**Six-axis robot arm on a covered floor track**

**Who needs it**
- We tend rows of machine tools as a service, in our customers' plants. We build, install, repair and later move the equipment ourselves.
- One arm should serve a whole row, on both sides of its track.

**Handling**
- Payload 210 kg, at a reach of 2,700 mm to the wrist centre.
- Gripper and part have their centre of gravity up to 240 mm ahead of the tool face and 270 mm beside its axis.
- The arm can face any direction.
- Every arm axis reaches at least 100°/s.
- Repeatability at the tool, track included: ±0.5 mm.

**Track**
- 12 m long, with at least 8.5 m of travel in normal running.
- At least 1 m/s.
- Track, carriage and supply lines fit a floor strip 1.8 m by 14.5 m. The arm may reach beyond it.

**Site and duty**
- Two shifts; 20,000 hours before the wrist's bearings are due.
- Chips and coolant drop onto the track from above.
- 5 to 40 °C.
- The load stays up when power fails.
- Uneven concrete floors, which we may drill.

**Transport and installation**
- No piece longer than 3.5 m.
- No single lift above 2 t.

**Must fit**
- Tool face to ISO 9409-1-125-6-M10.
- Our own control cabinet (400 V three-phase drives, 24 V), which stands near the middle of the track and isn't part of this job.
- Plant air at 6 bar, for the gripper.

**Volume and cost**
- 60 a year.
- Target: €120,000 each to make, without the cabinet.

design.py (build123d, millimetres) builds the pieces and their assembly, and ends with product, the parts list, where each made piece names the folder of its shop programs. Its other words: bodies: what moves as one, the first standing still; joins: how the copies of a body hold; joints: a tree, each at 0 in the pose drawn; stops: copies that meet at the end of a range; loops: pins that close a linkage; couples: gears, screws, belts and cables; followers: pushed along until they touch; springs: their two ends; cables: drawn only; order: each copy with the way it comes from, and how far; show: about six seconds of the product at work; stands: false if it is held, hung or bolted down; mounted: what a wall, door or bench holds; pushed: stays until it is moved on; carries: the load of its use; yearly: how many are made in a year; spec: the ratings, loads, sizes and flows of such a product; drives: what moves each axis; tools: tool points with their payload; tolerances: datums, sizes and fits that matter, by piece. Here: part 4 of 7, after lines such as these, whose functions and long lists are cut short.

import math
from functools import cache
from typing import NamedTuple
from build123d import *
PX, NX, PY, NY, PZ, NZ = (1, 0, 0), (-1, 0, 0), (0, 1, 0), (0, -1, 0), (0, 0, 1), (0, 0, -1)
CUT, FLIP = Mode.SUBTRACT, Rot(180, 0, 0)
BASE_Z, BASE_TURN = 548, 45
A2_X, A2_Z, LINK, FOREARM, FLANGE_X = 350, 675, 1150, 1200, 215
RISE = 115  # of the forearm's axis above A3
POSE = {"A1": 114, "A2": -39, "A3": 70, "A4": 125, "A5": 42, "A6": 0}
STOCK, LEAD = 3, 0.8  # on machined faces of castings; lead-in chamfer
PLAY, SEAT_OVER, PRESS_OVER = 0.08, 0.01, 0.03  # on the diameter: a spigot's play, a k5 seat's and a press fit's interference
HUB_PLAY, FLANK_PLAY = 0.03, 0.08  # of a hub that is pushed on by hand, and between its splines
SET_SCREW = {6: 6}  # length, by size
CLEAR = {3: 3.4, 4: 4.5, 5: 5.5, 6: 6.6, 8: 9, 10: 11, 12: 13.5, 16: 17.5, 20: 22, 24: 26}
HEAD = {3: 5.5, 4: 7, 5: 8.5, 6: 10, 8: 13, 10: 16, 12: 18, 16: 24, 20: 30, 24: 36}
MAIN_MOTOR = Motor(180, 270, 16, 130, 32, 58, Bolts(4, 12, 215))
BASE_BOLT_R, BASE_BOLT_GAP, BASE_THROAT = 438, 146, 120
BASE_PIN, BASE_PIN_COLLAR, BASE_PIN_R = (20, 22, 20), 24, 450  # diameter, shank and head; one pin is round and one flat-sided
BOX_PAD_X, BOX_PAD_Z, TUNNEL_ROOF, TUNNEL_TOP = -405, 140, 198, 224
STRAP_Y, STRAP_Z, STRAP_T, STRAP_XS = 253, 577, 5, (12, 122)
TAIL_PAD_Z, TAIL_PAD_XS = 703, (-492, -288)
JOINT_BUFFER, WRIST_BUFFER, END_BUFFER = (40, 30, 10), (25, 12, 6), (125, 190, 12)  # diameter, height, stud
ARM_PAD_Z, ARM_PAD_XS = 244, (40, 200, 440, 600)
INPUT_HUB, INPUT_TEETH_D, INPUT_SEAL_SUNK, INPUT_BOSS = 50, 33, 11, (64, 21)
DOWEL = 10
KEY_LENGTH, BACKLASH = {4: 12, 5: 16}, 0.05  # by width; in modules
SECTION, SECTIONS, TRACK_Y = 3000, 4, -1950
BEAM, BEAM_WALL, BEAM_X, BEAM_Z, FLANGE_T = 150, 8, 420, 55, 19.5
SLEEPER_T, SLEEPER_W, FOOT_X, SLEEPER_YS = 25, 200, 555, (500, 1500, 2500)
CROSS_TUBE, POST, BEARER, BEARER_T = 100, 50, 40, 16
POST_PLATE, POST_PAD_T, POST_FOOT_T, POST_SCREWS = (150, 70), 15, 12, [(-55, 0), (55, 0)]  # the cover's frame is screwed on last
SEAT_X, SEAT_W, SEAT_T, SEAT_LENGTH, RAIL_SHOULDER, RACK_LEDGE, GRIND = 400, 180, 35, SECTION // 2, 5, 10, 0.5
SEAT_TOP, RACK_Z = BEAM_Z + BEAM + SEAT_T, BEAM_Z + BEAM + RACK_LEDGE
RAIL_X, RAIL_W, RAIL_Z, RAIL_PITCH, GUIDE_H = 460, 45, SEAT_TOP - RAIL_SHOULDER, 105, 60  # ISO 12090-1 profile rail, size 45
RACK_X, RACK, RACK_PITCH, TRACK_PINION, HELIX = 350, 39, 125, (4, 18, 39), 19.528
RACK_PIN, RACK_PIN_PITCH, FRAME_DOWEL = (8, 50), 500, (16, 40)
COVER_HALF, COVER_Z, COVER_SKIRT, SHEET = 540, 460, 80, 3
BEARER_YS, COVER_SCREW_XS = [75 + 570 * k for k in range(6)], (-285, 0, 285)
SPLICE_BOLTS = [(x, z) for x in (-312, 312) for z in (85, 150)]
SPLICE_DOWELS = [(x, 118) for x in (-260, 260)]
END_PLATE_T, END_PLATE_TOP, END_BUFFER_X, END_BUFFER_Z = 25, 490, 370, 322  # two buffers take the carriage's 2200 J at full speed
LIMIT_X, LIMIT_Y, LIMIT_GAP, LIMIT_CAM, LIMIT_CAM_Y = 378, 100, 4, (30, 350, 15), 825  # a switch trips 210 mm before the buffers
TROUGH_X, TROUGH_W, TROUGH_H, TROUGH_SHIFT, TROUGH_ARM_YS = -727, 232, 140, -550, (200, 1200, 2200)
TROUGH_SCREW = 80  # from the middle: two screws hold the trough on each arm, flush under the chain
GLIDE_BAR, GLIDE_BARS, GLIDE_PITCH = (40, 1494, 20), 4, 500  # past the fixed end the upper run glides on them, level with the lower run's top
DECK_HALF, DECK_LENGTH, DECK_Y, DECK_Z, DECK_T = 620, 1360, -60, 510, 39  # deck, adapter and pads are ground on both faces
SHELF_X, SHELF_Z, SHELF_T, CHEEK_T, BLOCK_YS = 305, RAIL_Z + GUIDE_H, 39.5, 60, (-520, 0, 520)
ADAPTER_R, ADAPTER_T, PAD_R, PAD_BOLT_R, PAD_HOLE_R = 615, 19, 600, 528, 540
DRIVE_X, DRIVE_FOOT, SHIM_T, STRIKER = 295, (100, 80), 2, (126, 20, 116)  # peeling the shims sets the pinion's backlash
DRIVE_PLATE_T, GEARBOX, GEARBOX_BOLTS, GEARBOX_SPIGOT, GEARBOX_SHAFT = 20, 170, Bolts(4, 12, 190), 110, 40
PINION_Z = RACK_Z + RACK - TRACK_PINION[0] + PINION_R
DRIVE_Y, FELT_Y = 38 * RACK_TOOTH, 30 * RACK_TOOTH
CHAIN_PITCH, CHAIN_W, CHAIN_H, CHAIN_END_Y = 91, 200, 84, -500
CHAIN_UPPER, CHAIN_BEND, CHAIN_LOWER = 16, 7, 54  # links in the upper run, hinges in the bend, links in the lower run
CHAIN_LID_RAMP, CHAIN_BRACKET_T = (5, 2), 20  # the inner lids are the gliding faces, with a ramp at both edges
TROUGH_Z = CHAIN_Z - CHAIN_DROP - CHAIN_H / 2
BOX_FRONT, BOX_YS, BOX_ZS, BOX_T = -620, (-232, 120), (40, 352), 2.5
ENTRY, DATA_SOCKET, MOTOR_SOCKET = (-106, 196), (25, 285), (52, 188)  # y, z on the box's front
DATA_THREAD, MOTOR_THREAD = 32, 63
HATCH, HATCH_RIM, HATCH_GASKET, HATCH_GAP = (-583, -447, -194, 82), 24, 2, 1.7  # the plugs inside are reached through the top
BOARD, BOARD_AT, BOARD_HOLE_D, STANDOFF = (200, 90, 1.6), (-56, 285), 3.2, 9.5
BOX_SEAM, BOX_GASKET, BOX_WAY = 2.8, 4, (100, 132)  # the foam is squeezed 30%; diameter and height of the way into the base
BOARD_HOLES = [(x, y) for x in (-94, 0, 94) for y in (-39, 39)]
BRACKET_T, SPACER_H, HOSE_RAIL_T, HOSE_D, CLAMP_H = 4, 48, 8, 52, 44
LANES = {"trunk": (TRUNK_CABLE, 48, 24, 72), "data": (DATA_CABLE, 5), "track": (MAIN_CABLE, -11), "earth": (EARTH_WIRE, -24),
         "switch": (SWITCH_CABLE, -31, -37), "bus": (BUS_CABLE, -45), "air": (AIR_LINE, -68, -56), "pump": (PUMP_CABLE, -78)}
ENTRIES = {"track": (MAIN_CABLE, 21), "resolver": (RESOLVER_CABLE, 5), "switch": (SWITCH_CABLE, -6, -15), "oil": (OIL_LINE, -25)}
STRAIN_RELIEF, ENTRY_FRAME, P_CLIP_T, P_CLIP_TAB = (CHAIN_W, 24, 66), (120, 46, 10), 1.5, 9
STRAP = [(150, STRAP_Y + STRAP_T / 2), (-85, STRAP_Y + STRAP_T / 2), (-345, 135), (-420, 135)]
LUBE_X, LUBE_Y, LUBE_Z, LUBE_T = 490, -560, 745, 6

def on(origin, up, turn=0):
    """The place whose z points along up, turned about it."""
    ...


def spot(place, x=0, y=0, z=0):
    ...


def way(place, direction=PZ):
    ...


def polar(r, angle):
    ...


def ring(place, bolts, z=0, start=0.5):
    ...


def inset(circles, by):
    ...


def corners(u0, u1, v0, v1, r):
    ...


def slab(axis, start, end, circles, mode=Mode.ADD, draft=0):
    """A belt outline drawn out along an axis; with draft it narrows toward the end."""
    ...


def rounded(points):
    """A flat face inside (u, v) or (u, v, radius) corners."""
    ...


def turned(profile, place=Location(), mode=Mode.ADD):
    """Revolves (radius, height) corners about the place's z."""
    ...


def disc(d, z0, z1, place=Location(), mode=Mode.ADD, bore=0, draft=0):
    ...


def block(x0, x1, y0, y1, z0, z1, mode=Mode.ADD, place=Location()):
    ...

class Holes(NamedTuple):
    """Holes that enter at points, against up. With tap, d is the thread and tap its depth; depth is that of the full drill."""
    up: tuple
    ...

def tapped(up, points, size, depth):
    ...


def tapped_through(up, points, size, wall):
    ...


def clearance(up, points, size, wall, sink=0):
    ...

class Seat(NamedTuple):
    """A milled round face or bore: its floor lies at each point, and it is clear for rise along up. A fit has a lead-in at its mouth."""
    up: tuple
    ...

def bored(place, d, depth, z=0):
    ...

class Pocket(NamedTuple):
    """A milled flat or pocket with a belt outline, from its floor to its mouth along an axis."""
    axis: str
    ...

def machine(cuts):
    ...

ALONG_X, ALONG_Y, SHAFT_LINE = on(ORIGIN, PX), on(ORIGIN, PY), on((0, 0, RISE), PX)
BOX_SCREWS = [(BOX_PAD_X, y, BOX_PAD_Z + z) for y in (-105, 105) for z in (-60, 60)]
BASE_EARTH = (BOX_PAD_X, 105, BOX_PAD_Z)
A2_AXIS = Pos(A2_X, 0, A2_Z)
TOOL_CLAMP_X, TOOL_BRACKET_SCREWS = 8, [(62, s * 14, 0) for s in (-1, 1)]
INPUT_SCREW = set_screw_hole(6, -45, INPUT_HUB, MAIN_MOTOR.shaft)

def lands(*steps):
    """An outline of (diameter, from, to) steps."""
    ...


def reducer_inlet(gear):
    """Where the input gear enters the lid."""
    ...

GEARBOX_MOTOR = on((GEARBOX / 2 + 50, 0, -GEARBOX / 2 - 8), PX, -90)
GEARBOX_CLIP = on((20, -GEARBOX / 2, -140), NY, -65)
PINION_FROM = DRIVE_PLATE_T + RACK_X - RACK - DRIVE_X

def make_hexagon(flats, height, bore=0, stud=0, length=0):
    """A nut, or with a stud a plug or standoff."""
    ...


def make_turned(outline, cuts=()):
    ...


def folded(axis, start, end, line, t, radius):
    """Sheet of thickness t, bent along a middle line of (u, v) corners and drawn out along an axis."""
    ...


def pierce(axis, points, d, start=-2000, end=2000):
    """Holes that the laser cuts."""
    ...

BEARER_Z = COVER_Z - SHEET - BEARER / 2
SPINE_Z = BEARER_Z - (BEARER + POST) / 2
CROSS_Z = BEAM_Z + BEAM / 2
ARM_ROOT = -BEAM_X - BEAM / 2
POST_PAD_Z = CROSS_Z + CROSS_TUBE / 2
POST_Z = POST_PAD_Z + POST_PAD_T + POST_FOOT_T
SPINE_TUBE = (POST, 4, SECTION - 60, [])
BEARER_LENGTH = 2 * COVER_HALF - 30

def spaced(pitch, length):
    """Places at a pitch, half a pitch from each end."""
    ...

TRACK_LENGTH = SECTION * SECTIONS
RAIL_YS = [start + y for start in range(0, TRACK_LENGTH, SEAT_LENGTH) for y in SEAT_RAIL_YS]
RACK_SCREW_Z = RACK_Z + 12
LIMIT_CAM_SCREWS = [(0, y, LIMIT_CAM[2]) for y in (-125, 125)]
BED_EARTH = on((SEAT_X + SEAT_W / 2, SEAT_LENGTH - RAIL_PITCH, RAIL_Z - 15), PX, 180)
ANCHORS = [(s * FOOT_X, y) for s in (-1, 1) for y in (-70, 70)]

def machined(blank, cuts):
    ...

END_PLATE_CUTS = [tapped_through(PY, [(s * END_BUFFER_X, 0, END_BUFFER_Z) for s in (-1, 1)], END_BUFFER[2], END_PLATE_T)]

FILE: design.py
CHAIN_FIXED_Y = CHAIN_END_Y + (CHAIN_LOWER - CHAIN_UPPER) * CHAIN_PITCH
CHAIN_SCREW = 60  # from the chain's middle
FEED_BOX, FEED_BOX_Y = (CHAIN_W, 300, 60), CHAIN_FIXED_Y + 240  # under the glide bars; the cabinet's cables are joined on here
FEED_GLAND = 80
FEED_BOX_THREADS = tapped(NZ, [(s * CHAIN_SCREW, 0, 0) for s in (-1, 1)], 8, 16)
GLIDE_Z, GLIDE_X = TROUGH_Z + CHAIN_H - GLIDE_BAR[2] / 2, TROUGH_W / 2 - SHEET - GLIDE_BAR[0] / 2
GLIDE_YS = [CHAIN_FIXED_Y + CHAIN_H / 2 + 3 * GLIDE_PITCH * (k + 0.5) for k in range(GLIDE_BARS)]
GLIDE_SCREWS = [(GLIDE_BAR[0] / 2, k * GLIDE_PITCH, 0) for k in (-1, 0, 1)]
GLIDE_CUTS, GLIDE_RAMP = [tapped(PX, GLIDE_SCREWS, 8, 20)], 45
GLIDE_RUN = GLIDE_BAR[2] * math.tan(math.radians(GLIDE_RAMP))


def make_glide_bar():
    """Both ends are ramps."""
    width, length, height = GLIDE_BAR
    with BuildPart() as bar:
        side = [(length / 2, -height / 2), (length / 2 - GLIDE_RUN, height / 2)]
        extrude(Plane.YZ * rounded(side + [(-y, z) for y, z in reversed(side)]), width / 2, both=True)
        machine(GLIDE_CUTS)
    return bar.part


TROUGH_CUTS = [clearance(PZ, [(TROUGH_X + s * TROUGH_SCREW, y - TROUGH_SHIFT, TROUGH_Z) for y in TROUGH_ARM_YS for s in (-1, 1)], 5, SHEET, sink=11.3)]


def trough_blank():
    x, z = (TROUGH_W - SHEET) / 2, TROUGH_Z - SHEET / 2
    with BuildPart() as blank:
        folded("y", 1, SECTION - 1, [(TROUGH_X - x, z + TROUGH_H), (TROUGH_X - x, z), (TROUGH_X + x, z), (TROUGH_X + x, z + TROUGH_H)], SHEET, 4)
        for y in (CHAIN_FIXED_Y - CHAIN_PITCH / 2, FEED_BOX_Y):
            pierce("z", [(TROUGH_X + s * CHAIN_SCREW, (y - TRACK_Y - TROUGH_SHIFT) % SECTION) for s in (-1, 1)], CLEAR[8])
        pierce("z", [(TROUGH_X, (FEED_BOX_Y - FEED_GLAND - TRACK_Y - TROUGH_SHIFT) % SECTION)], 100)  # for the feed box's glands
        first = (GLIDE_YS[0] - TRACK_Y - TROUGH_SHIFT) % GLIDE_PITCH
        pierce("x", [(first + y, GLIDE_Z) for y in range(0, SECTION, GLIDE_PITCH)], CLEAR[8] + 1)
    return blank.part


def make_trough():
    return machined(trough_blank(), TROUGH_CUTS)


def make_feed_box():
    width, length, height = FEED_BOX
    with BuildPart() as box:
        slab("z", 0, height, corners(-width / 2, width / 2, -length / 2, length / 2, 8))
        chamfer(box.faces().sort_by(Axis.Z)[-1].edges(), 3)
        machine([FEED_BOX_THREADS])
    return box.part


def make_foot():
    with BuildPart() as foot:
        turned([(0, 0), (45, 0), (45, 10), (20, 22), (12, 22), (12, 100), (0, 100)])
        with BuildSketch(Plane.XY.offset(100)):
            RegularPolygon(9.5, 6, major_radius=False)
        extrude(amount=14)
    return foot.part


def make_floor_anchor():
    # A second nut under the sleeper takes its preload, so the foot beside it only levels.
    # Stud, washer and top nut are drawn as one, without the 210 mm that are bonded into the concrete
    with BuildPart() as anchor:
        turned([(0, 0), (12, 0), (12, BEAM_Z), (22, BEAM_Z), (22, BEAM_Z + 4), (12, BEAM_Z + 4), (12, BEAM_Z + 32), (0, BEAM_Z + 32)])
        with BuildSketch(Plane.XY.offset(BEAM_Z + 4)):
            RegularPolygon(18, 6, major_radius=False)
        extrude(amount=21.5)
    return anchor.part


RAIL_SECTION = [(RAIL_W / 2, 0), (RAIL_W / 2, 12), (16, 18), (16, 24), (RAIL_W / 2, 30), (RAIL_W / 2, 35), (19.5, 38)]  # size 45 profile rail
BLOCK_THREADS = tapped(PZ, [(x, y, GUIDE_H) for x in (-50, 50) for y in (-40, 40)], 12, 19)


def symmetric(half):
    return Plane.XZ * rounded(half + [(-x, z) for x, z in reversed(half)])


def make_rail():
    # Seven 1.5 m lengths, which bridge the bed's splices, and a half length at each end are drawn as one
    with BuildPart() as rail:
        extrude(symmetric(RAIL_SECTION), TRACK_LENGTH, dir=PY)
        holes = [(0, y) for y in RAIL_YS]
        pierce("z", holes, 14)
        pierce("z", holes, 20, start=21)
    return rail.part


def make_guide_block():
    with BuildPart() as guide:
        extrude(symmetric([(43, 8), (43, 36), (60, 38), (60, GUIDE_H)]), 53, both=True)
        block(-42, 42, -77, 77, 9, GUIDE_H - 3)
        extrude(symmetric([(x + 0.04, z + 0.04 * (z > 36)) for x, z in RAIL_SECTION]), 80, both=True, mode=CUT)
        machine([BLOCK_THREADS])
    return guide.part


def make_rack():
    # A tooth stands at x = 0, y = 0. Twelve butted lengths, each on two dowels, are drawn as one
    module, slant, lean = TRACK_PINION[0], math.cos(math.radians(HELIX)), math.tan(math.radians(20))
    pitch, start = math.pi * module / slant, DECK_Y - TRACK_Y - TRACK_LENGTH
    half = lambda v: module * (math.pi / 4 - BACKLASH / 2 - v * lean) / slant
    tooth = [(s * half(v), RACK - module + v * module) for s, v in ((-1, -1.25), (-1, 1), (1, 1), (1, -1.25))]
    line = [(n * pitch + u, z) for n in range(math.ceil((start + 30) / pitch), math.floor((start + TRACK_LENGTH - 20) / pitch)) for u, z in tooth]
    with BuildPart() as rack:
        add(Solid.extrude(Plane.YZ * rounded([(line[0][0], 0), (line[-1][0], 0), *reversed(line)]), (RACK, RACK * math.tan(math.radians(HELIX)), 0)),
            clean=False)
        holes = [(0, start + y, RACK_SCREW_Z - RACK_Z) for y in spaced(RACK_PITCH, TRACK_LENGTH)]
        counterbore = make_turned([(0, 0), (7.5, 0), (7.5, -9), (5, -9), (5, -RACK), (0, -RACK)])
        dowels = Holes(NX, [(0, start + y, RACK_SCREW_Z - RACK_Z) for y in spaced(RACK_PIN_PITCH, TRACK_LENGTH)], RACK_PIN[0], RACK + 1)
        add([*(on(hole, NX) * counterbore for hole in holes), *dowels.cutters()], mode=CUT, clean=False)
    return rack.part


LIMIT_Z, LIMIT_LENGTH = SEAT_TOP + LIMIT_CAM[2] + LIMIT_GAP, 84


def make_limit_switch():
    return make_turned([(0, 0), (9, 0), (9, LIMIT_LENGTH), (6, LIMIT_LENGTH), (6, LIMIT_LENGTH + 8), (0, LIMIT_LENGTH + 8)])


CHAIN_THREADS = {side: Holes((0, 0, side), [(CHAIN_PITCH / 2, s * CHAIN_SCREW, side * CHAIN_H / 2) for s in (-1, 1)], 8, 16, 16) for side in (-1, 1)}


def make_chain_link(outer, end=0):
    """A closed link between pivots at x = 0 and one pitch on; it folds toward +z. An end link has threaded inserts on one side."""
    h, w, p = CHAIN_H / 2, CHAIN_W / 2, CHAIN_PITCH
    with BuildPart() as link:
        slab("y", *((w - 8, w) if outer else (w - 16, w - 8.3)), [(x, 0, h if outer else h - 6) for x in (0, p)])
        for x in (0, p):
            disc(24 + 0.3 * outer, w - 9, w - 1 + outer, Pos(x, 0, 0) * ALONG_Y, CUT if outer else Mode.ADD)
        block(h - 4, p - h + 4, w - 16, w - 8.3 + 8.3 * outer, -h, h)
        block(1.5, p - (20 if end > 0 else 1.5), 0, w - 8.3, -h, 5 - h)
        lid = [(12, h - 5), (12, h - CHAIN_LID_RAMP[1]), (12 + CHAIN_LID_RAMP[0], h)]
        extrude(Plane.XZ * rounded(lid + [(p - x, z) for x, z in reversed(lid)]), w - 8.3, dir=PY)
        for x in (22, p - 22):  # catches of the lid
            block(x - 4, x + 4, w - 26, w - 20, -h, 2 - h, CUT)
        mirror(about=Plane.XZ)
        if end:
            block(p / 2 - 12, p / 2 + 12, 16 - w, w - 16, *sorted((end * h, end * (h - 16))))
            machine([CHAIN_THREADS[end]])
    return link.part


# ---------------------------------------------------------------- Carriage, about its middle

SHELF_TOP, CHEEK_X = SHELF_Z + SHELF_T, DECK_HALF - CHEEK_T / 2 - 10
DECK_SCREW_YS, DECK_DOWEL_YS, DECK_SUNK = [150 * k for k in range(-4, 5)], (-525, 525), 17
DRIVE_FEET = [Pos(DRIVE_X, DRIVE_Y + y, SHELF_TOP) for y in (-205, 125)]
DRIVE_FOOT_HOLES = [(35, 0), (75, 0)]
STRIKERS = [on((END_BUFFER_X, s * DECK_LENGTH / 2, END_BUFFER_Z), (0, s, 0), 90 + 90 * s) for s in (-1, 1)]
STRIKER_CUTS = [clearance(PZ, [(x, -7, STRIKER[1]) for x in (-35, 35)], 12, STRIKER[1], sink=27)]
DISTRIBUTOR, DISTRIBUTOR_AT, DISTRIBUTOR_HOLES = (30, 90, 22), Pos(340, -250, SHELF_TOP), [(0, -37), (0, 37)]
# P-clips hold every line that runs under the cover, the highest 13 mm below its bearers: size and place
SHELF_CLIPS = [(25, Pos(470, 390, SHELF_TOP) * Rot(0, 0, 155)), (12, Pos(500, 220, SHELF_TOP) * Rot(0, 0, 270)), (12, Pos(445, 0, SHELF_TOP) * Rot(0, 0, 270))]
DRIVE_CLIP = Pos(DRIVE_X - DRIVE_PLATE_T / 2, 482, PINION_Z + 88) * Rot(0, 0, 165)
OIL_WAYS = [(RAIL_X, y + 102, SHELF_TOP) for y in BLOCK_YS]
SHELF_CUTS = [clearance(PZ, [(RAIL_X + x, at + y, SHELF_TOP) for at in BLOCK_YS for x, y, _ in BLOCK_THREADS.points], 12, SHELF_T),
              tapped(PZ, [spot(foot, *hole) for foot in DRIVE_FEET for hole in DRIVE_FOOT_HOLES], 16, 27), clearance(PZ, OIL_WAYS, 12, SHELF_T),
              Holes(PZ, [(LIMIT_X, s * LIMIT_Y, SHELF_TOP) for s in (-1, 1)], 18.5, SHELF_T + 1),
              tapped(PZ, [spot(DISTRIBUTOR_AT, *hole) for hole in DISTRIBUTOR_HOLES] + [spot(place) for _, place in SHELF_CLIPS], 6, 12),
              *(tapped(way(place), [spot(place, x, y) for x, y, _ in STRIKER_CUTS[0].points], 12, 20) for place in STRIKERS)]
CHEEK_TOP, CHEEK_EDGE = DECK_Z - DECK_T, corners(CHEEK_X - 34, CHEEK_X + 34, -DECK_LENGTH / 2 - 24, DECK_LENGTH / 2 + 24, 11)
# One cheek serves both sides, so it has a cable way near each end; the one by the chain's end takes an entry frame
CHEEK_PORTS = [on((CHEEK_X + CHEEK_T / 2, s * 330, SHELF_TOP + ENTRY_FRAME[1] / 2 + 1), PX) for s in (1, -1)]
ENTRY_FRAME_SCREWS = [(s * 51, 0, ENTRY_FRAME[2]) for s in (-1, 1)]
CHEEK_CUTS = [Pocket("z", SHELF_TOP, SHELF_TOP - STOCK, CHEEK_EDGE), Pocket("z", CHEEK_TOP, CHEEK_TOP + STOCK, CHEEK_EDGE),
              tapped(PX, [spot(port, x) for port in CHEEK_PORTS for x, _, _ in ENTRY_FRAME_SCREWS], 6, 12),
              tapped(PZ, [(CHEEK_X, y, CHEEK_TOP) for y in DECK_SCREW_YS], 16, 32),
              Holes(PZ, [(CHEEK_X, y, CHEEK_TOP) for y in DECK_DOWEL_YS], FRAME_DOWEL[0], FRAME_DOWEL[1] / 2 + 2, ream=True)]
GEARBOX_SEAT, FELT_SEAT = on((DRIVE_X - DRIVE_PLATE_T, DRIVE_Y, PINION_Z), PX, 180), on((DRIVE_X, FELT_Y, PINION_Z), PX, 270)
DRIVE_PLATE_CUTS = [bored(GEARBOX_SEAT * FLIP, GEARBOX_SPIGOT, DRIVE_PLATE_T + 0.5),
                    clearance(NX, ring(GEARBOX_SEAT, GEARBOX_BOLTS), 12, DRIVE_PLATE_T), tapped_through(PX, [spot(FELT_SEAT)], 10, DRIVE_PLATE_T),
                    tapped(PZ, [spot(DRIVE_CLIP)], 6, 12)]


def shelf_blank(stock=0):
    with BuildPart() as blank:
        block(SHELF_X, DECK_HALF, -DECK_LENGTH / 2, DECK_LENGTH / 2, SHELF_Z - stock, SHELF_TOP)
        slab("z", 0, DECK_Z, corners(0, RACK_X + 32, FELT_Y - 55, DRIVE_Y + 80, 15), CUT)  # room for both pinions
    return blank.part


def striker_blank():
    width, t, height = STRIKER
    with BuildPart() as blank:
        slab("z", 0, t, corners(-width / 2, width / 2, -height / 2, height / 2, 10))
    return blank.part


def make_striker():
    return machined(striker_blank(), STRIKER_CUTS)


def make_drive_foot(t=DRIVE_PLATE_T, start=0):
    """The shim under it has the same holes."""
    with BuildPart() as foot:
        block(start, DRIVE_FOOT[0], -DRIVE_FOOT[1] / 2, DRIVE_FOOT[1] / 2, 0, t)
        pierce("z", DRIVE_FOOT_HOLES, CLEAR[16])
    return foot.part


def make_oil_distributor():
    with BuildPart() as distributor:
        Box(*DISTRIBUTOR, align=(Align.CENTER, Align.CENTER, Align.MIN))
        pierce("z", DISTRIBUTOR_HOLES, CLEAR[6])
    return distributor.part


def make_shelf():
    return machined(shelf_blank(), SHELF_CUTS)


def cheek_blank():
    with BuildPart() as blank:
        block(CHEEK_X - CHEEK_T / 2, CHEEK_X + CHEEK_T / 2, -DECK_LENGTH / 2, DECK_LENGTH / 2, SHELF_TOP - STOCK, CHEEK_TOP + STOCK)
        for _, y, _ in map(spot, CHEEK_PORTS):
            slab("x", 0, DECK_HALF, corners(y - 40, y + 40, SHELF_TOP - 20, SHELF_TOP + 42, 15), CUT)
    return blank.part


def make_cheek():
    return machined(cheek_blank(), CHEEK_CUTS)


def drive_plate_blank():
    with BuildPart() as blank:
        slab("x", DRIVE_X - DRIVE_PLATE_T, DRIVE_X, corners(DRIVE_Y - 252, DRIVE_Y + 172, PINION_Z - 88, PINION_Z + 88, 15))
    return blank.part


def make_drive_plate():
    return machined(drive_plate_blank(), DRIVE_PLATE_CUTS)


# Deck, adapter and pads are drawn about A1
QUARTERS = [Rot(0, 0, 90 * k) for k in range(4)]
PAD_Z = DECK_Z + ADAPTER_T
bolt_pairs = lambda r, z: [spot(q, r, s * BASE_BOLT_GAP / 2, z) for q in QUARTERS for s in (-1, 1)]
DECK_SCREWS = [(s * CHEEK_X, DECK_Y + y, DECK_Z - DECK_SUNK) for s in (-1, 1) for y in DECK_SCREW_YS]
DECK_DOWELS = [(s * CHEEK_X, DECK_Y + y, DECK_Z) for s in (-1, 1) for y in DECK_DOWEL_YS]
DECK_PINS = [(0, s * BASE_PIN_R, DECK_Z) for s in (1, -1)]  # both base pins stand in the deck, and pass freely through adapter and pads
CHAIN_BRACKET_Y = CHAIN_END_Y - CHAIN_PITCH / 2
CHAIN_BRACKET_SCREWS = [(x, CHAIN_BRACKET_Y) for x in (-555, -495)]
LUBE_FOOT_SCREWS = [(LUBE_X + 48, y) for y in (-655, -595)]
DECK_EARTH = Pos(-585, -420, DECK_Z) * Rot(0, 0, 150)
DECK_CLIPS = [Rot(0, 0, angle) * Pos(0, -ADAPTER_R - 30, DECK_Z) for angle in (-32, 0, 32)]  # for the lubricator's lines
DECK_EDGE_SCREWS, DECK_EYES = ([(s * x, DECK_Y + end * (DECK_LENGTH / 2 - edge), DECK_Z) for s in (-1, 1) for end in (-1, 1)]
                               for x, edge in ((208, 15), (490, 35)))  # screws along both ends, and threads for lifting eyes
DECK_CUTS = [clearance(PZ, [(x, y, DECK_Z) for x, y, _ in DECK_SCREWS], 16, DECK_T), Seat(PZ, DECK_SCREWS, HEAD[16] + 2, DECK_SUNK),
             Holes(PZ, DECK_DOWELS, FRAME_DOWEL[0], DECK_T + 3, ream=True), Holes(PZ, DECK_PINS, BASE_PIN[0], DECK_T + 3, ream=True),
             tapped_through(PZ, bolt_pairs(PAD_BOLT_R, DECK_Z) + bolt_pairs(BASE_BOLT_R, DECK_Z), 24, DECK_T),
             tapped(PZ, [(x, y, DECK_Z) for x, y in CHAIN_BRACKET_SCREWS + LUBE_FOOT_SCREWS], 10, 22),
             tapped(PZ, [spot(place) for place in (DECK_EARTH, *DECK_CLIPS)], 6, 12), tapped(PZ, DECK_EDGE_SCREWS, 8, 19), tapped(PZ, DECK_EYES, 16, 27)]


def deck_blank(stock=0):
    with BuildPart() as blank:
        slab("z", CHEEK_TOP - stock, DECK_Z + stock, corners(-DECK_HALF, DECK_HALF, DECK_Y - DECK_LENGTH / 2, DECK_Y + DECK_LENGTH / 2, 8))
    return blank.part


def make_deck():
    return machined(deck_blank(), DECK_CUTS)


def make_adapter_plate(stock=0):
    with BuildPart() as plate:
        disc(2 * ADAPTER_R, DECK_Z - stock, PAD_Z + stock, bore=640)
        pierce("z", [p[:2] for p in bolt_pairs(PAD_BOLT_R, 0) + bolt_pairs(BASE_BOLT_R, 0)], CLEAR[24])
        pierce("z", [p[:2] for p in DECK_PINS], CLEAR[BASE_PIN_COLLAR])
    return plate.part


def make_base_pad(stock=0):
    with BuildPart() as pad:
        disc(2 * PAD_R, PAD_Z - stock, BASE_Z + stock, bore=760)
        extrude(Pos(0, 0, DECK_Z) * rounded([(0, 0), polar(800, -21), polar(800, 21)]), 3 * ADAPTER_T, mode=Mode.INTERSECT)
        pierce("z", [(r, s * BASE_BOLT_GAP / 2) for r in (BASE_BOLT_R, PAD_BOLT_R) for s in (-1, 1)], CLEAR[24])
        pierce("z", [(BASE_PIN_R, 0)], CLEAR[BASE_PIN_COLLAR])
        pierce("z", [(PAD_HOLE_R, 0)], CLEAR[20])
    return pad.part


def make_base_pin(flats=False):
    """The shank is pressed in up to the collar, which is caught between deck and base.
    The head is a sliding fit with a cone; with flats it bears only along x."""
    (d, shank, head), seat = BASE_PIN, DECK_Z - BASE_Z
    steps = lands((d + PRESS_OVER, seat - shank + LEAD, seat), (BASE_PIN_COLLAR, seat, -0.2), (d - HUB_PLAY, -0.2, head - 8))
    with BuildPart() as pin:
        turned([(0, seat - shank), (d / 2 - LEAD, seat - shank), *steps, (d / 2 - 3, head), (0, head)])
        if flats:
            with BuildSketch():
                Circle(d)
                Polygon((0.6 * d, 0), (0, 0.4 * d), (-0.6 * d, 0), (0, -0.4 * d), mode=CUT)
            extrude(amount=head, mode=CUT)
    return pin.part


RELIEF_PLACE = Pos(TROUGH_X, CHAIN_END_Y + 62, DECK_Z + CHAIN_BRACKET_T)  # every line is gripped where it leaves the chain
RELIEF_THREADS = tapped(NZ, [(s * CHAIN_SCREW, 0, 0) for s in (-1, 1)], 8, 16)


def chain_bracket_blank():
    out, inner, back, front = TROUGH_X - CHAIN_W / 2, TROUGH_X + CHAIN_W / 2, CHAIN_BRACKET_Y - 32, spot(RELIEF_PLACE)[1] + 18
    outline = [(out, back), (-465, back), (-465, back + 64), (inner, back + 64), (inner, front), (out, front)]
    with BuildPart() as blank:
        extrude(Pos(0, 0, DECK_Z) * rounded([(*corner, 10) for corner in outline]), CHAIN_BRACKET_T, dir=PZ)
    return blank.part


def make_strain_relief():
    with BuildPart() as relief:
        Box(*STRAIN_RELIEF, align=(Align.CENTER, Align.CENTER, Align.MIN))
        fillet(relief.edges().filter_by(Axis.Y).group_by(Axis.Z)[-1], 6)
        for d, *lanes in LANES.values():
            pierce("y", [(-lane, CHAIN_H / 2) for lane in lanes], d)
        machine([RELIEF_THREADS])
    return relief.part

def make_entry_frame():
    length, height, t = ENTRY_FRAME
    with BuildPart() as frame:
        slab("z", 0, t, corners(-length / 2, length / 2, -height / 2, height / 2, 5))
        pierce("z", [p[:2] for p in ENTRY_FRAME_SCREWS], CLEAR[6])
        for d, *places in ENTRIES.values():
            pierce("z", [(x, 0) for x in places], d)
    return frame.part


def make_chain_bracket():
    return machined(chain_bracket_blank(), CHAIN_BRACKET_CUTS)


CHAIN_BRACKET_CUTS = [clearance(NZ, [(x, y, DECK_Z) for x, y in CHAIN_BRACKET_SCREWS], 10, CHAIN_BRACKET_T),
                      clearance(NZ, [(TROUGH_X + s * CHAIN_SCREW, y, DECK_Z) for y in (CHAIN_BRACKET_Y, spot(RELIEF_PLACE)[1]) for s in (-1, 1)],
                                8, CHAIN_BRACKET_T)]
LUBE_THREADS = tapped(NX, [(LUBE_X + LUBE_T / 2, LUBE_Y + s * 45, LUBE_Z) for s in (-1, 1)], 8, 14)
LUBE_GLAND = on((LUBE_X + 68, LUBE_Y - 76, 800), NY)


def make_lubricator_bracket():
    with BuildPart() as bracket:
        folded("y", -720, -400, [(LUBE_X, 780), (LUBE_X, DECK_Z + LUBE_T / 2), (LUBE_X + 74, DECK_Z + LUBE_T / 2)], LUBE_T, 8)
        outline = [(-675, 500), (-575, 500), (-575, 560), (-525, 720, 60), (-435, 755), (-435, 770), (-705, 770, 8), (-675, 650, 100)]
        extrude(Plane.YZ * rounded(outline), 700, dir=PX, mode=Mode.INTERSECT)
        pierce("z", LUBE_FOOT_SCREWS, CLEAR[10])
        pierce("x", [p[1:] for p in LUBE_THREADS.points], CLEAR[8])
    return bracket.part


def make_lubricator_pump():
    x = LUBE_X + LUBE_T / 2
    with BuildPart() as pump:
        slab("z", 724, 865, corners(x + 30, x + 175, LUBE_Y - 62, LUBE_Y + 72, 10))
        fillet(pump.faces().sort_by(Axis.Z)[-1].edges(), 6)
        slab("z", 710, 724, corners(x + 25, x + 215, LUBE_Y - 68, LUBE_Y + 78, 10))
        block(x, x + 40, LUBE_Y - 60, LUBE_Y + 60, 715, 765)
        add(LUBE_GLAND * FLIP * make_hexagon(20, 14))
        machine([LUBE_THREADS])
    return pump.part


def make_lubricator_tank():
    outline = corners(LUBE_X + 55, LUBE_X + 208, LUBE_Y - 58, LUBE_Y + 68, 22)
    with BuildPart() as tank:
        slab("z", 710, 555, outline, draft=1)
        slab("z", 710, 559, inset(outline, 3), CUT, draft=1)
    return tank.part


# ---------------------------------------------------------------- Interface box, in the base's frame

LID_SCREWS = [(y, z) for y in (BOX_YS[0] + 28, BOX_YS[1] - 28) for z in (BOX_ZS[0] + 19, BOX_ZS[1] - 19)]
ENTRY_SCREWS = [(ENTRY[0] + y, ENTRY[1] + z) for y in (-27, 27) for z in (-64, 64)]
BOARD_PLACE = on((BOX_PAD_X - BOX_T - STANDOFF, *BOARD_AT), NX)
STANDOFFS = [spot(BOARD_PLACE, x, y, -STANDOFF) for x, y in BOARD_HOLES]
CLINCH_HOLE = {3: 4.2, 5: 6.4, 6: 8.7}
LID_EARTH = on((-540, BOX_YS[1], 110), PY)
HATCH_SCREWS = [(x, y) for x in (HATCH[0] - HATCH_RIM / 2, HATCH[1] + HATCH_RIM / 2) for y in (HATCH[2], sum(HATCH[2:]) / 2, HATCH[3])]
BOX_CUTS = [Holes(PZ, [(x, y, BOX_ZS[1]) for x, y in HATCH_SCREWS], CLINCH_HOLE[5], BOX_T + 1),
            Holes(NX, [(BOX_FRONT + BOX_T, y, z) for y, z in LID_SCREWS], CLINCH_HOLE[5], BOX_T + 1),
            Holes(PX, [(BOX_PAD_X, y, z) for _, y, z in STANDOFFS], CLINCH_HOLE[3], BOX_T + 1)]
LID_CUTS = [Holes(NX, [(BOX_FRONT, y, z) for y, z in ENTRY_SCREWS], CLINCH_HOLE[5], BOX_T + 1), clearance(PY, [spot(LID_EARTH)], 6, BOX_T)]


def box_fold(start, end, t=BOX_T):
    front, back, low, high = BOX_FRONT + BOX_T + t / 2, BOX_PAD_X - t / 2, BOX_ZS[0] + t / 2, BOX_ZS[1] - t / 2
    with BuildPart() as fold:
        folded("y", start, end, [(front, low + 28), (front, low), (back, low), (back, high), (front, high), (front, high - 28)], t, 3)
    return fold.part


def box_blank():
    back = (BOX_PAD_X - 5, BOX_PAD_X + 5)
    with BuildPart() as blank:
        add(box_fold(BOX_YS[0] + BOX_T + BOX_SEAM, BOX_YS[1] - BOX_T - BOX_SEAM))
        pierce("x", [p[1:] for p in BOX_SCREWS], CLEAR[8], *back)
        pierce("x", [BASE_EARTH[1:]], CLEAR[6], *back)
        pierce("x", [(0, BOX_WAY[1])], BOX_WAY[0], *back)
        slab("z", BOX_ZS[1] - 5, BOX_ZS[1], corners(*HATCH, 10), CUT)
    return blank.part


def make_box_hatch(t=BOX_T):
    x0, x1, y0, y1 = HATCH
    with BuildPart() as hatch:
        slab("z", 0, t, corners(x0 - HATCH_RIM, x1 + HATCH_RIM, y0 - HATCH_RIM, y1 + HATCH_RIM, 8))
        pierce("z", HATCH_SCREWS, CLEAR[5])
    return hatch.part


def make_hatch_gasket():
    with BuildPart() as gasket:
        add(make_box_hatch(HATCH_GASKET))
        slab("z", 0, HATCH_GASKET, corners(*HATCH, 10), CUT)
    return gasket.part


def make_box_gasket():
    with BuildPart() as gasket:
        add(box_fold(-BOX_GASKET, 3, 8))
        add(box_fold(0, 3), mode=CUT)
        block(BOX_FRONT, BOX_FRONT + 14, -BOX_GASKET, 3, *BOX_ZS, CUT)
    return gasket.part


def make_box_grommet():
    r = BOX_WAY[0] / 2
    return make_turned([(r - 6, -3), (r + 6, -3), (r + 6, 0), (r, 0), (r, BOX_T), (r + 6, BOX_T), (r + 6, BOX_T + 3), (r - 6, BOX_T + 3)])


def make_clinch_nut(size, d, height):
    shank = CLINCH_HOLE[size] / 2
    return make_turned([(size / 2, -0.9), (shank, -0.9), (shank, 0), (d / 2, 0), (d / 2, height), (size / 2, height)])


def make_earth_lug():
    """The wire leaves along x."""
    with BuildPart() as lug:
        slab("z", 0, 2, [(0, 0, 6), (13, 0, 3)])
        disc(7.5, 12, 23, on((0, 0, 3.9), PX))
        disc(6.4, 0, 2, mode=CUT)
    return lug.part


def make_interface_box():
    return machined(box_blank(), BOX_CUTS)


def lid_blank():
    front, left, right = BOX_FRONT + BOX_T / 2, BOX_YS[0] + BOX_T / 2, BOX_YS[1] - BOX_T / 2
    with BuildPart() as blank:
        folded("z", *BOX_ZS, [(BOX_PAD_X, left), (front, left), (front, right), (BOX_PAD_X, right)], BOX_T, 3)
        pierce("x", LID_SCREWS, CLEAR[5])
        pierce("x", [DATA_SOCKET], DATA_THREAD + 0.5)
        pierce("x", [MOTOR_SOCKET], MOTOR_THREAD + 0.5)
        slab("x", front - 5, front + 5, corners(ENTRY[0] - 20, ENTRY[0] + 20, ENTRY[1] - 56, ENTRY[1] + 56, 6), CUT)
    return blank.part


def make_box_lid():
    return machined(lid_blank(), LID_CUTS)


AIR_ZS = (46, 30, 14, -2, -18)


def make_entry_plate():
    with BuildPart() as plate:
        slab("x", BOX_FRONT - 12, BOX_FRONT, corners(ENTRY[0] - 36, ENTRY[0] + 36, ENTRY[1] - 74, ENTRY[1] + 74, 6))
        pierce("x", ENTRY_SCREWS, CLEAR[5])
        pierce("x", [(ENTRY[0], ENTRY[1] + z) for z in AIR_ZS], 13)
    return plate.part


def make_connector(thread):
    r = thread / 2
    return make_turned([(r - 8, -14), (r, -14), (r, 0), (r + 9, 0), (r + 9, 8), (r + 3, 8),
                        (r + 3, 16), (r + 7, 16), (r + 7, 40, 2), (r, 42), (r - 2, 66), (r - 8, 66)])


def make_resolver_board():
    with BuildPart() as board:
        with BuildSketch():
            Rectangle(*BOARD[:2])
            with Locations(*BOARD_HOLES):
                Circle(BOARD_HOLE_D / 2, mode=CUT)
        extrude(amount=BOARD[2])
    return board.part


# ---------------------------------------------------------------- Dress of column and forearm

STRAP_CLAMP = on((-388, STRAP[-1][1] + STRAP_T / 2, STRAP_Z + 18), PY, -30)
STRAP_CUTS = [clearance(PY, [spot(STRAP_CLAMP)], 10, STRAP_T)]
BRACKET_Z, HOSE_RAIL_Z = ARM_PAD_Z + BRACKET_T / 2, ARM_PAD_Z + BRACKET_T + SPACER_H
HOSE_BRACKET_Y, VALVE_Y = 100, 124
BRACKET_CLAMP = on((225, HOSE_BRACKET_Y + BRACKET_T / 2, 425), PY, 20)
RAIL_CLAMPS = [Pos(x, 0, HOSE_RAIL_Z + HOSE_RAIL_T) for x in (100, 280, 490)]
HOSE_BRACKET_CUTS = [clearance(PY, [spot(BRACKET_CLAMP)], 10, BRACKET_T)]
HOSE_RAIL = (ARM_PAD_XS[0] - 25, ARM_PAD_XS[-1] + 25, 50)
HOSE_RAIL_CUTS = [clearance(NZ, [(x, 0, HOSE_RAIL_Z) for x in ARM_PAD_XS], 10, HOSE_RAIL_T),
                  clearance(PZ, [spot(p) for p in RAIL_CLAMPS], 10, HOSE_RAIL_T)]
VALVE_BOX, VALVE_ISLAND = (402, 640, -62, 100), (420, 600, 118, 205)
VALVE_SCREWS = [(x, (z0 + z1) / 2) for x0, x1, z0, z1 in (VALVE_BOX, VALVE_ISLAND) for x in (x0 - 10, x1 + 10)]
VALVE_BRACKET_CUTS = [Holes(PY, [(x, VALVE_Y, z) for x, z in VALVE_SCREWS], CLINCH_HOLE[6], BRACKET_T + 1)]


def strap_blank():
    with BuildPart() as blank:
        folded("z", STRAP_Z - 38, STRAP_Z + 44, STRAP, STRAP_T, 8)
        pierce("y", [(x, STRAP_Z) for x in STRAP_XS], CLEAR[12])
    return blank.part


def make_hose_strap():
    return machined(strap_blank(), STRAP_CUTS)


def hose_bracket_blank():
    with BuildPart() as blank:
        folded("x", -50, 270, [(-25, BRACKET_Z), (HOSE_BRACKET_Y, BRACKET_Z), (HOSE_BRACKET_Y, 470)], BRACKET_T, 5)
        outline = [(-40, 230), (225, 230), (225, 330, 20), (262, 440, 10), (215, 460, 10),
                   (195, 396, 10), (135, 394, 10), (70, 280, 20), (-40, 280, 8)]
        extrude(Plane.XZ * rounded(outline), 200, both=True, mode=Mode.INTERSECT)
        pierce("z", [(x, 0) for x in ARM_PAD_XS[:2]], CLEAR[10])
    return blank.part


def make_hose_bracket():
    return machined(hose_bracket_blank(), HOSE_BRACKET_CUTS)


def valve_bracket_blank():
    y = VALVE_Y - BRACKET_T / 2
    with BuildPart() as blank:
        folded("x", VALVE_BOX[0] - 22, VALVE_BOX[1] + 22, [(-25, BRACKET_Z), (y, BRACKET_Z), (y, VALVE_BOX[2] + 10)], BRACKET_T, 5)
        pierce("z", [(x, 0) for x in ARM_PAD_XS[2:]], CLEAR[10])
    return blank.part


def make_valve_bracket():
    return machined(valve_bracket_blank(), VALVE_BRACKET_CUTS)


def make_hose_rail():
    with BuildPart() as rail:
        block(HOSE_RAIL[0], HOSE_RAIL[1], -HOSE_RAIL[2] / 2, HOSE_RAIL[2] / 2, HOSE_RAIL_Z, HOSE_RAIL_Z + HOSE_RAIL_T)
        machine(HOSE_RAIL_CUTS)
    return rail.part


def make_valve_unit(outline, depth, slices=0):
    """A bought box or row of valves, with a lug at each end."""
    x0, x1, z0, z1 = outline
    with BuildPart() as unit:
        slab("y", VALVE_Y, VALVE_Y + depth, corners(*outline, 6))
        chamfer(unit.faces().sort_by(Axis.Y)[-1].edges(), 2)
        block(x0 - 20, x1 + 20, VALVE_Y, VALVE_Y + 4, (z0 + z1) / 2 - 15, (z0 + z1) / 2 + 15)
        for k in range(1, slices):
            x = x0 + k * (x1 - x0) / slices
            block(x - 1.5, x + 1.5, VALVE_Y + 25, VALVE_Y + depth, z0, z1, CUT)
        pierce("y", VALVE_SCREWS, CLEAR[6])
    return unit.part


def make_hose_clamp(d=HOSE_D, height=CLAMP_H, stud=20, play=0):
    """The hose runs along x; with play it slides."""
    with BuildPart() as clamp:
        disc(d + 24, -22, 22, on((0, 0, height), PX))
        block(-18, 18, -24, 24, 0, height - d / 2 + 2)
        block(-14, 14, -d / 2 - 22, d / 2 + 22, height - 9, height + 9)
        disc(10, -stud, 0)
        disc(d + play, -23, 23, on((0, 0, height), PX), CUT)
    return clamp.part


TOOL_BRACKET = (-14, 102, 54, 76)  # from, to, width, height
TOOL_PORTS = [(name, d, on((TOOL_BRACKET[1], y, z), PX))
              for name, d, y, z in (("Air coupling", 14, -13, 58), ("Air coupling", 14, 13, 58), ("Tool socket", 16, 0, 34))]
BULKHEAD_TAIL = 18


def make_tool_bracket():
    start, end, width, height = TOOL_BRACKET
    with BuildPart() as bracket:
        folded("y", -width / 2, width / 2, [(start, BRACKET_T / 2), (end - BRACKET_T / 2, BRACKET_T / 2), (end - BRACKET_T / 2, height)], BRACKET_T, 5)
        pierce("z", [(TOOL_CLAMP_X, 0)], CLEAR[10])
        pierce("z", [p[:2] for p in TOOL_BRACKET_SCREWS], CLEAR[6])
        for _, d, port in TOOL_PORTS:
            pierce("x", [spot(port)[1:]], d + 0.5)
    return bracket.part


def make_bulkhead(d, flats, body, height, bore, tail=BULKHEAD_TAIL):
    """A fitting whose thread passes a sheet, with a hexagon and a round body in front."""
    with BuildPart() as fitting:
        add(make_hexagon(flats, height / 4, stud=d, length=tail))
        turned([(0, 0), (body / 2, 0), (body / 2, height, 1), (0, height)])
        disc(bore, -tail, height, mode=CUT)
    return fitting.part


def make_p_clip(d):
    """It is drawn about its screw; the lines run along x."""
    loop = on((0, d / 2 + P_CLIP_TAB, d / 2 + P_CLIP_T), PX)
    with BuildPart() as clip:
        slab("z", 0, P_CLIP_T, corners(-7.5, 7.5, -7.5, spot(loop)[1], 3))
        disc(d + 2 * P_CLIP_T, -7.5, 7.5, loop, bore=d)
        disc(CLEAR[6], 0, P_CLIP_T, mode=CUT)
    return clip.part


TAIL_SOCKETS = [on((x, 72, TAIL_PAD_Z + 48), PY) for x in (-398, -448)]


def make_tail_box():
    x0, x1 = TAIL_PAD_XS
    with BuildPart() as box:
        slab("z", TAIL_PAD_Z, TAIL_PAD_Z + 94, corners(x0 + 13, x1 - 22, -60, 55, 6))
        block(x0 - 12, x1 + 12, -15, 15, TAIL_PAD_Z, TAIL_PAD_Z + 4)
        for socket in TAIL_SOCKETS:
            disc(28, -20, 0, socket)
        pierce("z", [(x, 0) for x in TAIL_PAD_XS], CLEAR[8])
    return box.part


# ---------------------------------------------------------------- Where each copy stands, and how it goes in

PLACES, BODIES, JOINS, SCREWS = {}, {"bed": []}, [], {}
SCREW_KINDS = {"Cap screw": "ISO4762", "Button screw": "ISO7380", "Countersunk screw": "ISO10642", "Bolt": "ISO4017", "Set screw": "ISO4026"}


def copy_of(name, body, place, **joins):
    """Lists one more copy of a piece, with its joins, such as press=[copies]."""
    PLACES.setdefault(name, []).append(place)
    BODIES.setdefault(body, []).extend(last(name))
    JOINS.extend([*last(name), other, kind] for kind, others in joins.items() for other in others)
    return last(name)[0]


def last(name, count=1):
    return [f"{name}-{len(PLACES[name]) - k}" for k in reversed(range(count))]


def put(copies, come, travel):
    return {"put": copies, "from": come, "travel": travel}


def fit(name, body, places, travel=100, come=PZ, **joins):
    """Copies that go in together; they come from a direction of the first one's own frame."""
    places = places if isinstance(places, list) else [places]
    return put([copy_of(name, body, place, **joins) for place in places], way(places[0], come), travel)


def screws(size, length, body, frame, points, up=PZ, kind="Cap screw", sunk=0):
    name = f"{kind} M{size}x{length}"
    SCREWS[name] = (SCREW_KINDS[kind], size, length)
    return fit(name, body, [frame * on(point, up) for point in points], length + sunk + 2)


def screw_ring(bolts, length, body, place, z, kind="Cap screw", sunk=0):
    return screws(bolts.size, length, body, place, ring(Location(), bolts, z), PZ, kind, sunk)


def set_screw(body, line, hole, shaft):
    """Its tip bears on the shaft."""
    length = SET_SCREW[hole.d]
    top = Vector(hole.up) * ((shaft + SEAT_OVER) / 2 + length) + Vector(0, 0, hole.points[0][2])
    return screws(hole.d, length, body, line, [tuple(top)], hole.up, "Set screw", hole.tap)


def circlip(groove, body, line, seat, come=PZ, travel=30):
    return fit(f"Circlip {groove.clip.seat}", body, lift(line, groove.z + 0.04), travel, come, snap=[seat])


def earth(body, place, length, turns=(0,)):
    """Lugs under a screw that holds nothing else."""
    return [*(fit("Earth lug", body, lift(place, 2 * k) * Rot(0, 0, turn), 20) for k, turn in enumerate(turns)),
            screws(6, length, body, place, [(0, 0, 2 * len(turns))])]


def p_clip(d, place, body="carriage"):
    return [fit(f"P-clip {d}", body, place, 30), screws(6, 12, body, place, [(0, 0, P_CLIP_T)])]


def port_plug(body, place):
    return fit("Taper plug", body, lift(place, -1.5), 15)


def group(name, steps, come, travel):
    return [{"group": name, "steps": steps}, put([f"@{name}"], come, travel)]


def lift(place, z):
    return place * Pos(0, 0, z)


def bearing(name, place, outer, inner, travel=60, come=PZ):
    """Outer and inner are each a body and the copy, if any, that the ring is pressed into or onto."""
    return put([copy_of(f"Bearing {name} {side} ring", body, place, press=seat) for side, (body, *seat) in (("outer", outer), ("inner", inner))],
               way(place, come), travel)


def motor(kind, axis, body, place, rotor=None):
    parts = [copy_of(f"{kind} motor {part}", body, place) for part in ("stator", "brake", "resolver")]
    parts.append(copy_of(f"{kind} motor bearing", f"{axis} coupling" if axis in COUPLED else body, place))
    MOTORS[axis] = [parts[0], copy_of(f"{kind} motor rotor", f"{axis} motor", rotor or place)]
    return put(parts + MOTORS[axis][1:], way(place), 320)


def main_motor(axis, body, place):
    """The reducer's input gear is keyed to the motor, and goes in and comes out with it."""
    steps = [motor("Main", axis, body, place), fit(f"{axis} input gear", f"{axis} motor", place, 60, NZ),
             set_screw(f"{axis} motor", place, INPUT_SCREW, MAIN_MOTOR.shaft)]
    return [*group(f"{axis} drive", steps, way(place), 400), screw_ring(MAIN_MOTOR.bolts, 35, body, place, MAIN_MOTOR.flange)]


def reducer(axis, *parts, travel):
    """Case, carrier and input gear are each a body and a place."""
    names = ("reducer case", "reducer carrier", "input gear")
    return put([copy_of(f"{axis} {name}", *where) for name, where in zip(names, parts)], way(parts[0][1]), travel)


def main_reducer(axis, gear, case, carrier, travel):
    body, place = case
    seal = lift(place * reducer_inlet(gear), INPUT_SEAL_SUNK)
    steps = [reducer(axis, case, carrier, travel=travel), fit("Input seal", body, seal, 30, NZ, press=[f"{axis} reducer case-1"])]
    return group(f"{axis} reducer", steps, way(place), travel)


def dowel(axis, gear, body, place):
    """It is driven through the link once that is screwed to the carrier."""
    return fit("Carrier dowel", body, place * Pos(gear.carrier_bolts.pcd / 2, 0, gear.out - DOWEL), 70, press=[f"{axis} reducer carrier-1"])


MOTORS, COUPLED = {}, {"A5": {"with": "A4"}, "A6": {"with": "A5"}}
WORLD, ACROSS = Location(), Rot(0, 0, -90)
LEFT, RIGHT = Pos(0, DECK_Y, 0) * Rot(0, 0, 180), Pos(0, DECK_Y, 0)
ENDS = [Pos(0, TRACK_Y, 0), Pos(0, TRACK_Y + TRACK_LENGTH, 0) * Rot(0, 0, 180)]
STARTS = [Pos(0, TRACK_Y + k * SECTION, 0) for k in range(SECTIONS)]
BASE = Pos(0, 0, BASE_Z) * Rot(0, 0, BASE_TURN)
COLUMN = BASE * Rot(0, 0, POSE["A1"])
LINK_ARM = COLUMN * A2_AXIS * Rot(0, POSE["A2"], 0)
ARM = LINK_ARM * Pos(LINK, 0, 0) * Rot(0, POSE["A3"], 0)
NECK = ARM * Pos(FOREARM, 0, RISE) * Rot(POSE["A4"], 0, 0)
SWING = NECK * Rot(0, POSE["A5"], 0)
FLANGE = SWING * Rot(POSE["A6"], 0, 0)
TRACK_DRIVE = LEFT * GEARBOX_SEAT
END_GAP = END_BUFFER[1] + STRIKER[1] + DECK_LENGTH / 2
TRAVEL = [TRACK_Y + END_GAP - DECK_Y, TRACK_Y + TRACK_LENGTH - END_GAP - DECK_Y]
DECK_LUGS, BOX_LUGS, EARTH_IN_BOX = (0, 120), (135, 225), BASE * lift(on(BASE_EARTH, NX), BOX_T)
EARTH_ON_LID = BASE * lift(LID_EARTH, -BOX_T) * FLIP
EARTH_ON_BED = STARTS[2] * Rot(0, 0, 180) * BED_EARTH
LEFT_ENTRY, RIGHT_ENTRY = (side * port for side, port in zip((LEFT, RIGHT), CHEEK_PORTS))
LIMIT_SWITCHES = [LEFT * Pos(LIMIT_X, s * LIMIT_Y, LIMIT_Z) for s in (-1, 1)]


def bed_section(start):
    feet = [start * Pos(s * FOOT_X, y, 0) for y in SLEEPER_YS for s in (-1, 1)]
    steps = [fit("Sleeper", "bed", [start * Pos(0, y, 0) for y in SLEEPER_YS]),
             fit("Beam", "bed", [start * Pos(s * BEAM_X, FLANGE_T, CROSS_Z) for s in (-1, 1)], 200, weld=last("Sleeper", len(SLEEPER_YS)))]
    left, right = beams = last("Beam", 2)
    for y in SLEEPER_YS:
        steps += [fit("Cross member", "bed", start * Pos(BEAM / 2 - BEAM_X, y, CROSS_Z) * ACROSS, 200, weld=beams),
                  fit("Post pad", "bed", start * Pos(0, y, POST_PAD_Z), weld=last("Cross member"))]
    far_end = start * Pos(0, SECTION, 0) * Rot(0, 0, 180)
    return steps + [
        *(fit("Splice flange", "bed", end, come=NY, weld=beams) for end in (start, far_end)),
        *(fit("Rail seat", "bed", end * Pos(0, y, 0), weld=[beam]) for end, beam in ((far_end, left), (start, right)) for y in (0, SEAT_LENGTH)),
        fit("Trough arm", "bed", [start * Pos(ARM_ROOT, y, TROUGH_Z - SHEET - BEARER / 2) * Rot(0, 0, 90) for y in TROUGH_ARM_YS],
            150, PY, weld=[left]),
        fit("Levelling foot", "bed", feet, come=NZ), fit("Nut M24", "bed", [lift(foot, BEAM_Z) for foot in feet], 70)]


def cover_frame(start):
    steps = [fit("Spine", "bed", start * Pos(0, (SECTION - SPINE_TUBE[2]) / 2, SPINE_Z)),
             fit("Cover bearer", "bed", [start * Pos(-BEARER_LENGTH / 2, y, BEARER_Z) * ACROSS for y in BEARER_YS], weld=last("Spine"))]
    for y in SLEEPER_YS:
        steps += [fit("Post", "bed", start * Pos(0, y, POST_Z) * Rot(90, 0, 0), come=NY, weld=last("Spine")),
                  fit("Post foot", "bed", start * Pos(0, y, POST_Z - POST_FOOT_T), come=NZ, weld=last("Post"))]
    return steps


def splice(place, t=FLANGE_T):
    return [screws(20, 45 + math.ceil(t), "bed", place, [(x, -t, z) for x, z in SPLICE_BOLTS], NY, "Bolt"),
            fit("Nut M20", "bed", [place * on((x, FLANGE_T, z), PY) for x, z in SPLICE_BOLTS], 30)]


def bed_steps():
    rails = [Pos(s * RAIL_X, TRACK_Y, RAIL_Z) for s in (-1, 1)]
    anchors = [start * Pos(x, at + y, 0) for start in STARTS for at in SLEEPER_YS for x, y in ANCHORS]
    cams = [Pos(-LIMIT_X, TRACK_Y + y, SEAT_TOP) for y in (LIMIT_CAM_Y, TRACK_LENGTH - LIMIT_CAM_Y)]
    return [
        *(step for k, start in enumerate(STARTS) for step in group(f"bed section {k + 1}", bed_section(start), PZ, 500)),
        *(fit("Frame dowel", "bed", [STARTS[k] * on((x, -FRAME_DOWEL[1] / 2, z), PY) for x, z in SPLICE_DOWELS], 50, press=[f"Splice flange-{2 * k + 1}"])
          for k in range(1, SECTIONS)),
        *(step for start in STARTS[1:] for step in splice(start)),
        *(fit("Nut M24", "bed", [lift(anchor, BEAM_Z - SLEEPER_T) * FLIP for anchor in anchors if s * anchor.position.X > 0], 80, (s, 0, 0))
          for s in (-1, 1)),
        fit("Floor anchor", "bed", anchors, 60), *earth("bed", EARTH_ON_BED, 12), fit("Rail", "bed", rails),
        *(screws(12, 35, "bed", rail, [(0, y, 21) for y in RAIL_YS], sunk=40) for rail in rails),
        fit("Rack", "bed", LEFT * Pos(RACK_X - RACK, 0, RACK_Z)),
        screws(8, 40, "bed", STARTS[0], [(RACK - RACK_X - 9, y, RACK_SCREW_Z) for y in spaced(RACK_PITCH, TRACK_LENGTH)], PX, sunk=40),
        fit("Rack dowel", "bed", [STARTS[0] * on((-RACK_X - 16, y, RACK_SCREW_Z), PX) for y in spaced(RACK_PIN_PITCH, TRACK_LENGTH)], 70, press=["Rack-1"]),
        fit("Limit cam", "bed", cams, 60), *(screws(8, 30, "bed", cam, LIMIT_CAM_SCREWS, kind="Countersunk screw") for cam in cams)]


def side_frame(side, entry):
    return [fit("Shelf", "carriage", side), fit("Cheek", "carriage", side, weld=last("Shelf")),
            fit("Entry frame", "carriage", entry, 30), screws(6, 20, "carriage", entry, ENTRY_FRAME_SCREWS),
            fit("Oil distributor", "carriage", side * DISTRIBUTOR_AT),
            screws(6, 30, "carriage", side * DISTRIBUTOR_AT, [(*hole, DISTRIBUTOR[2]) for hole in DISTRIBUTOR_HOLES])]


def striker(place):
    return [fit("Striker", "carriage", place), screws(12, 35, "carriage", place, STRIKER_CUTS[0].points, kind="Countersunk screw")]


def track_drive():
    output, motor_place = TRACK_DRIVE * Rot(0, 0, 90), TRACK_DRIVE * GEARBOX_MOTOR
    gearbox = [copy_of("Track gearbox", "carriage", TRACK_DRIVE), copy_of("Track output shaft", "track pinion", output)]
    felt, feet, pinion_end = LEFT * FELT_SEAT, [LEFT * foot for foot in DRIVE_FEET], lift(output, PINION_FROM + RACK)
    drive = [{"put": gearbox}, *main_motor("Track", "carriage", motor_place),
             fit("Track pinion", "track pinion", lift(output, PINION_FROM), press=["Track output shaft-1"]),
             fit("Pinion washer", "track pinion", pinion_end), screws(16, 25, "track pinion", pinion_end, [(0, 0, 3)])]
    unit = [fit("Drive plate", "carriage", LEFT),
            fit("Drive foot", "carriage", [lift(foot, SHIM_T) for foot in feet], come=PX, weld=["Drive plate-1"]),
            *group("geared motor", drive, PX, 150), screw_ring(GEARBOX_BOLTS, 40, "carriage", TRACK_DRIVE, DRIVE_PLATE_T),
            put([copy_of("Felt axle", "carriage", felt), copy_of("Felt pinion", "felt pinion", lift(felt, PINION_FROM - DRIVE_PLATE_T))],
                way(felt), 40)]
    return [fit("Limit switch", "carriage", LIMIT_SWITCHES),
            fit("Switch nut", "carriage", [lift(switch, SHELF_TOP - LIMIT_Z) for switch in LIMIT_SWITCHES], 30),
            fit("Switch nut", "carriage", [lift(switch, SHELF_Z - LIMIT_Z) * FLIP for switch in LIMIT_SWITCHES], 45),
            fit("Drive shim", "carriage", feet), *group("track drive", unit, PZ, 200),
            *(screws(16, 45, "carriage", foot, [(*hole, SHIM_T + DRIVE_PLATE_T) for hole in DRIVE_FOOT_HOLES], kind="Bolt") for foot in feet),
            *(step for d, place in SHELF_CLIPS for step in p_clip(d, LEFT * place)), *p_clip(25, LEFT * DRIVE_CLIP), *p_clip(25, TRACK_DRIVE * GEARBOX_CLIP)]


def end_stop(end):
    return [fit("End plate", "bed", end), fit("End buffer", "bed", [end * on(p, PY) for p in END_PLATE_CUTS[0].points], 30)]


def deck_steps():
    return [fit("Deck", "carriage", WORLD),
            *(fit(name, "carriage", Pos(x, y, BASE_Z), 50, press=["Deck-1"]) for name, (x, y, _) in zip(("Base pin", "Sword pin"), DECK_PINS))]

def carriage_steps():
    return [
        fit("Guide block", "carriage", [side * Pos(RAIL_X, y, RAIL_Z) for side in (RIGHT, LEFT) for y in BLOCK_YS], 2600, NY),
        {"group": "left side", "steps": side_frame(LEFT, LEFT_ENTRY) + track_drive()}, {"put": ["@left side"], "path": [[0, 0, 15], [0, -2600, 0]]},
        *group("right side", side_frame(RIGHT, RIGHT_ENTRY), PX, 400),
        *(screws(12, 55, "carriage", side, SHELF_CUTS[0].points) for side in (LEFT, RIGHT)),
        *(step for side in (LEFT, RIGHT) for place in STRIKERS for step in striker(side * place)),
        *(step for k, end in enumerate(ENDS) for step in (*group(f"end stop {k + 1}", end_stop(end), way(end, NY), 100), *splice(end, END_PLATE_T))),
        *(step for k, start in enumerate(STARTS) for step in group(f"cover frame {k + 1}", cover_frame(start), PZ, 400)),
        screws(12, 25, "bed", WORLD, [spot(start, x, y, POST_Z) for start in STARTS for y in SLEEPER_YS for x, _ in POST_SCREWS]),
        fit("Cover", "bed", STARTS, 150),
        *(screws(8, 16, "bed", start, [(x, y, COVER_Z) for x in COVER_SCREW_XS for y in BEARER_YS], kind="Button screw") for start in STARTS),
        *group("deck", deck_steps(), PZ, 100), screws(16, 50, "carriage", WORLD, DECK_SCREWS, sunk=DECK_SUNK),
        fit("Frame dowel", "carriage", [Pos(x, y, CHEEK_TOP - FRAME_DOWEL[1] / 2) for x, y, _ in DECK_DOWELS], 70, press=["Deck-1"]),
        *earth("carriage", DECK_EARTH, 12, DECK_LUGS), screws(8, 16, "carriage", WORLD, DECK_EDGE_SCREWS, kind="Button screw"),
        *(step for place in DECK_CLIPS for step in p_clip(12, place)), fit("Adapter plate", "carriage", WORLD), fit("Base pad", "carriage", QUARTERS),
        screws(24, 70, "carriage", WORLD, bolt_pairs(PAD_BOLT_R, BASE_Z), kind="Bolt"),
        fit("Lubricator bracket", "carriage", WORLD), screws(10, 25, "carriage", WORLD, [(x, y, DECK_Z + LUBE_T) for x, y in LUBE_FOOT_SCREWS]),
        put([copy_of(f"Lubricator {part}", "carriage", WORLD) for part in ("pump", "tank")], PX, 200),
        screws(8, 16, "carriage", Pos(-LUBE_T, 0, 0), LUBE_THREADS.points, NX)]


CHAIN_LINKS = CHAIN_UPPER + CHAIN_BEND - 1 + CHAIN_LOWER


def chain_span(slopes):
    """How far links at these slopes reach along the track, and how far they fall."""
    return [sum(sides) for sides in zip(*(polar(CHAIN_PITCH, slope) for slope in slopes))]
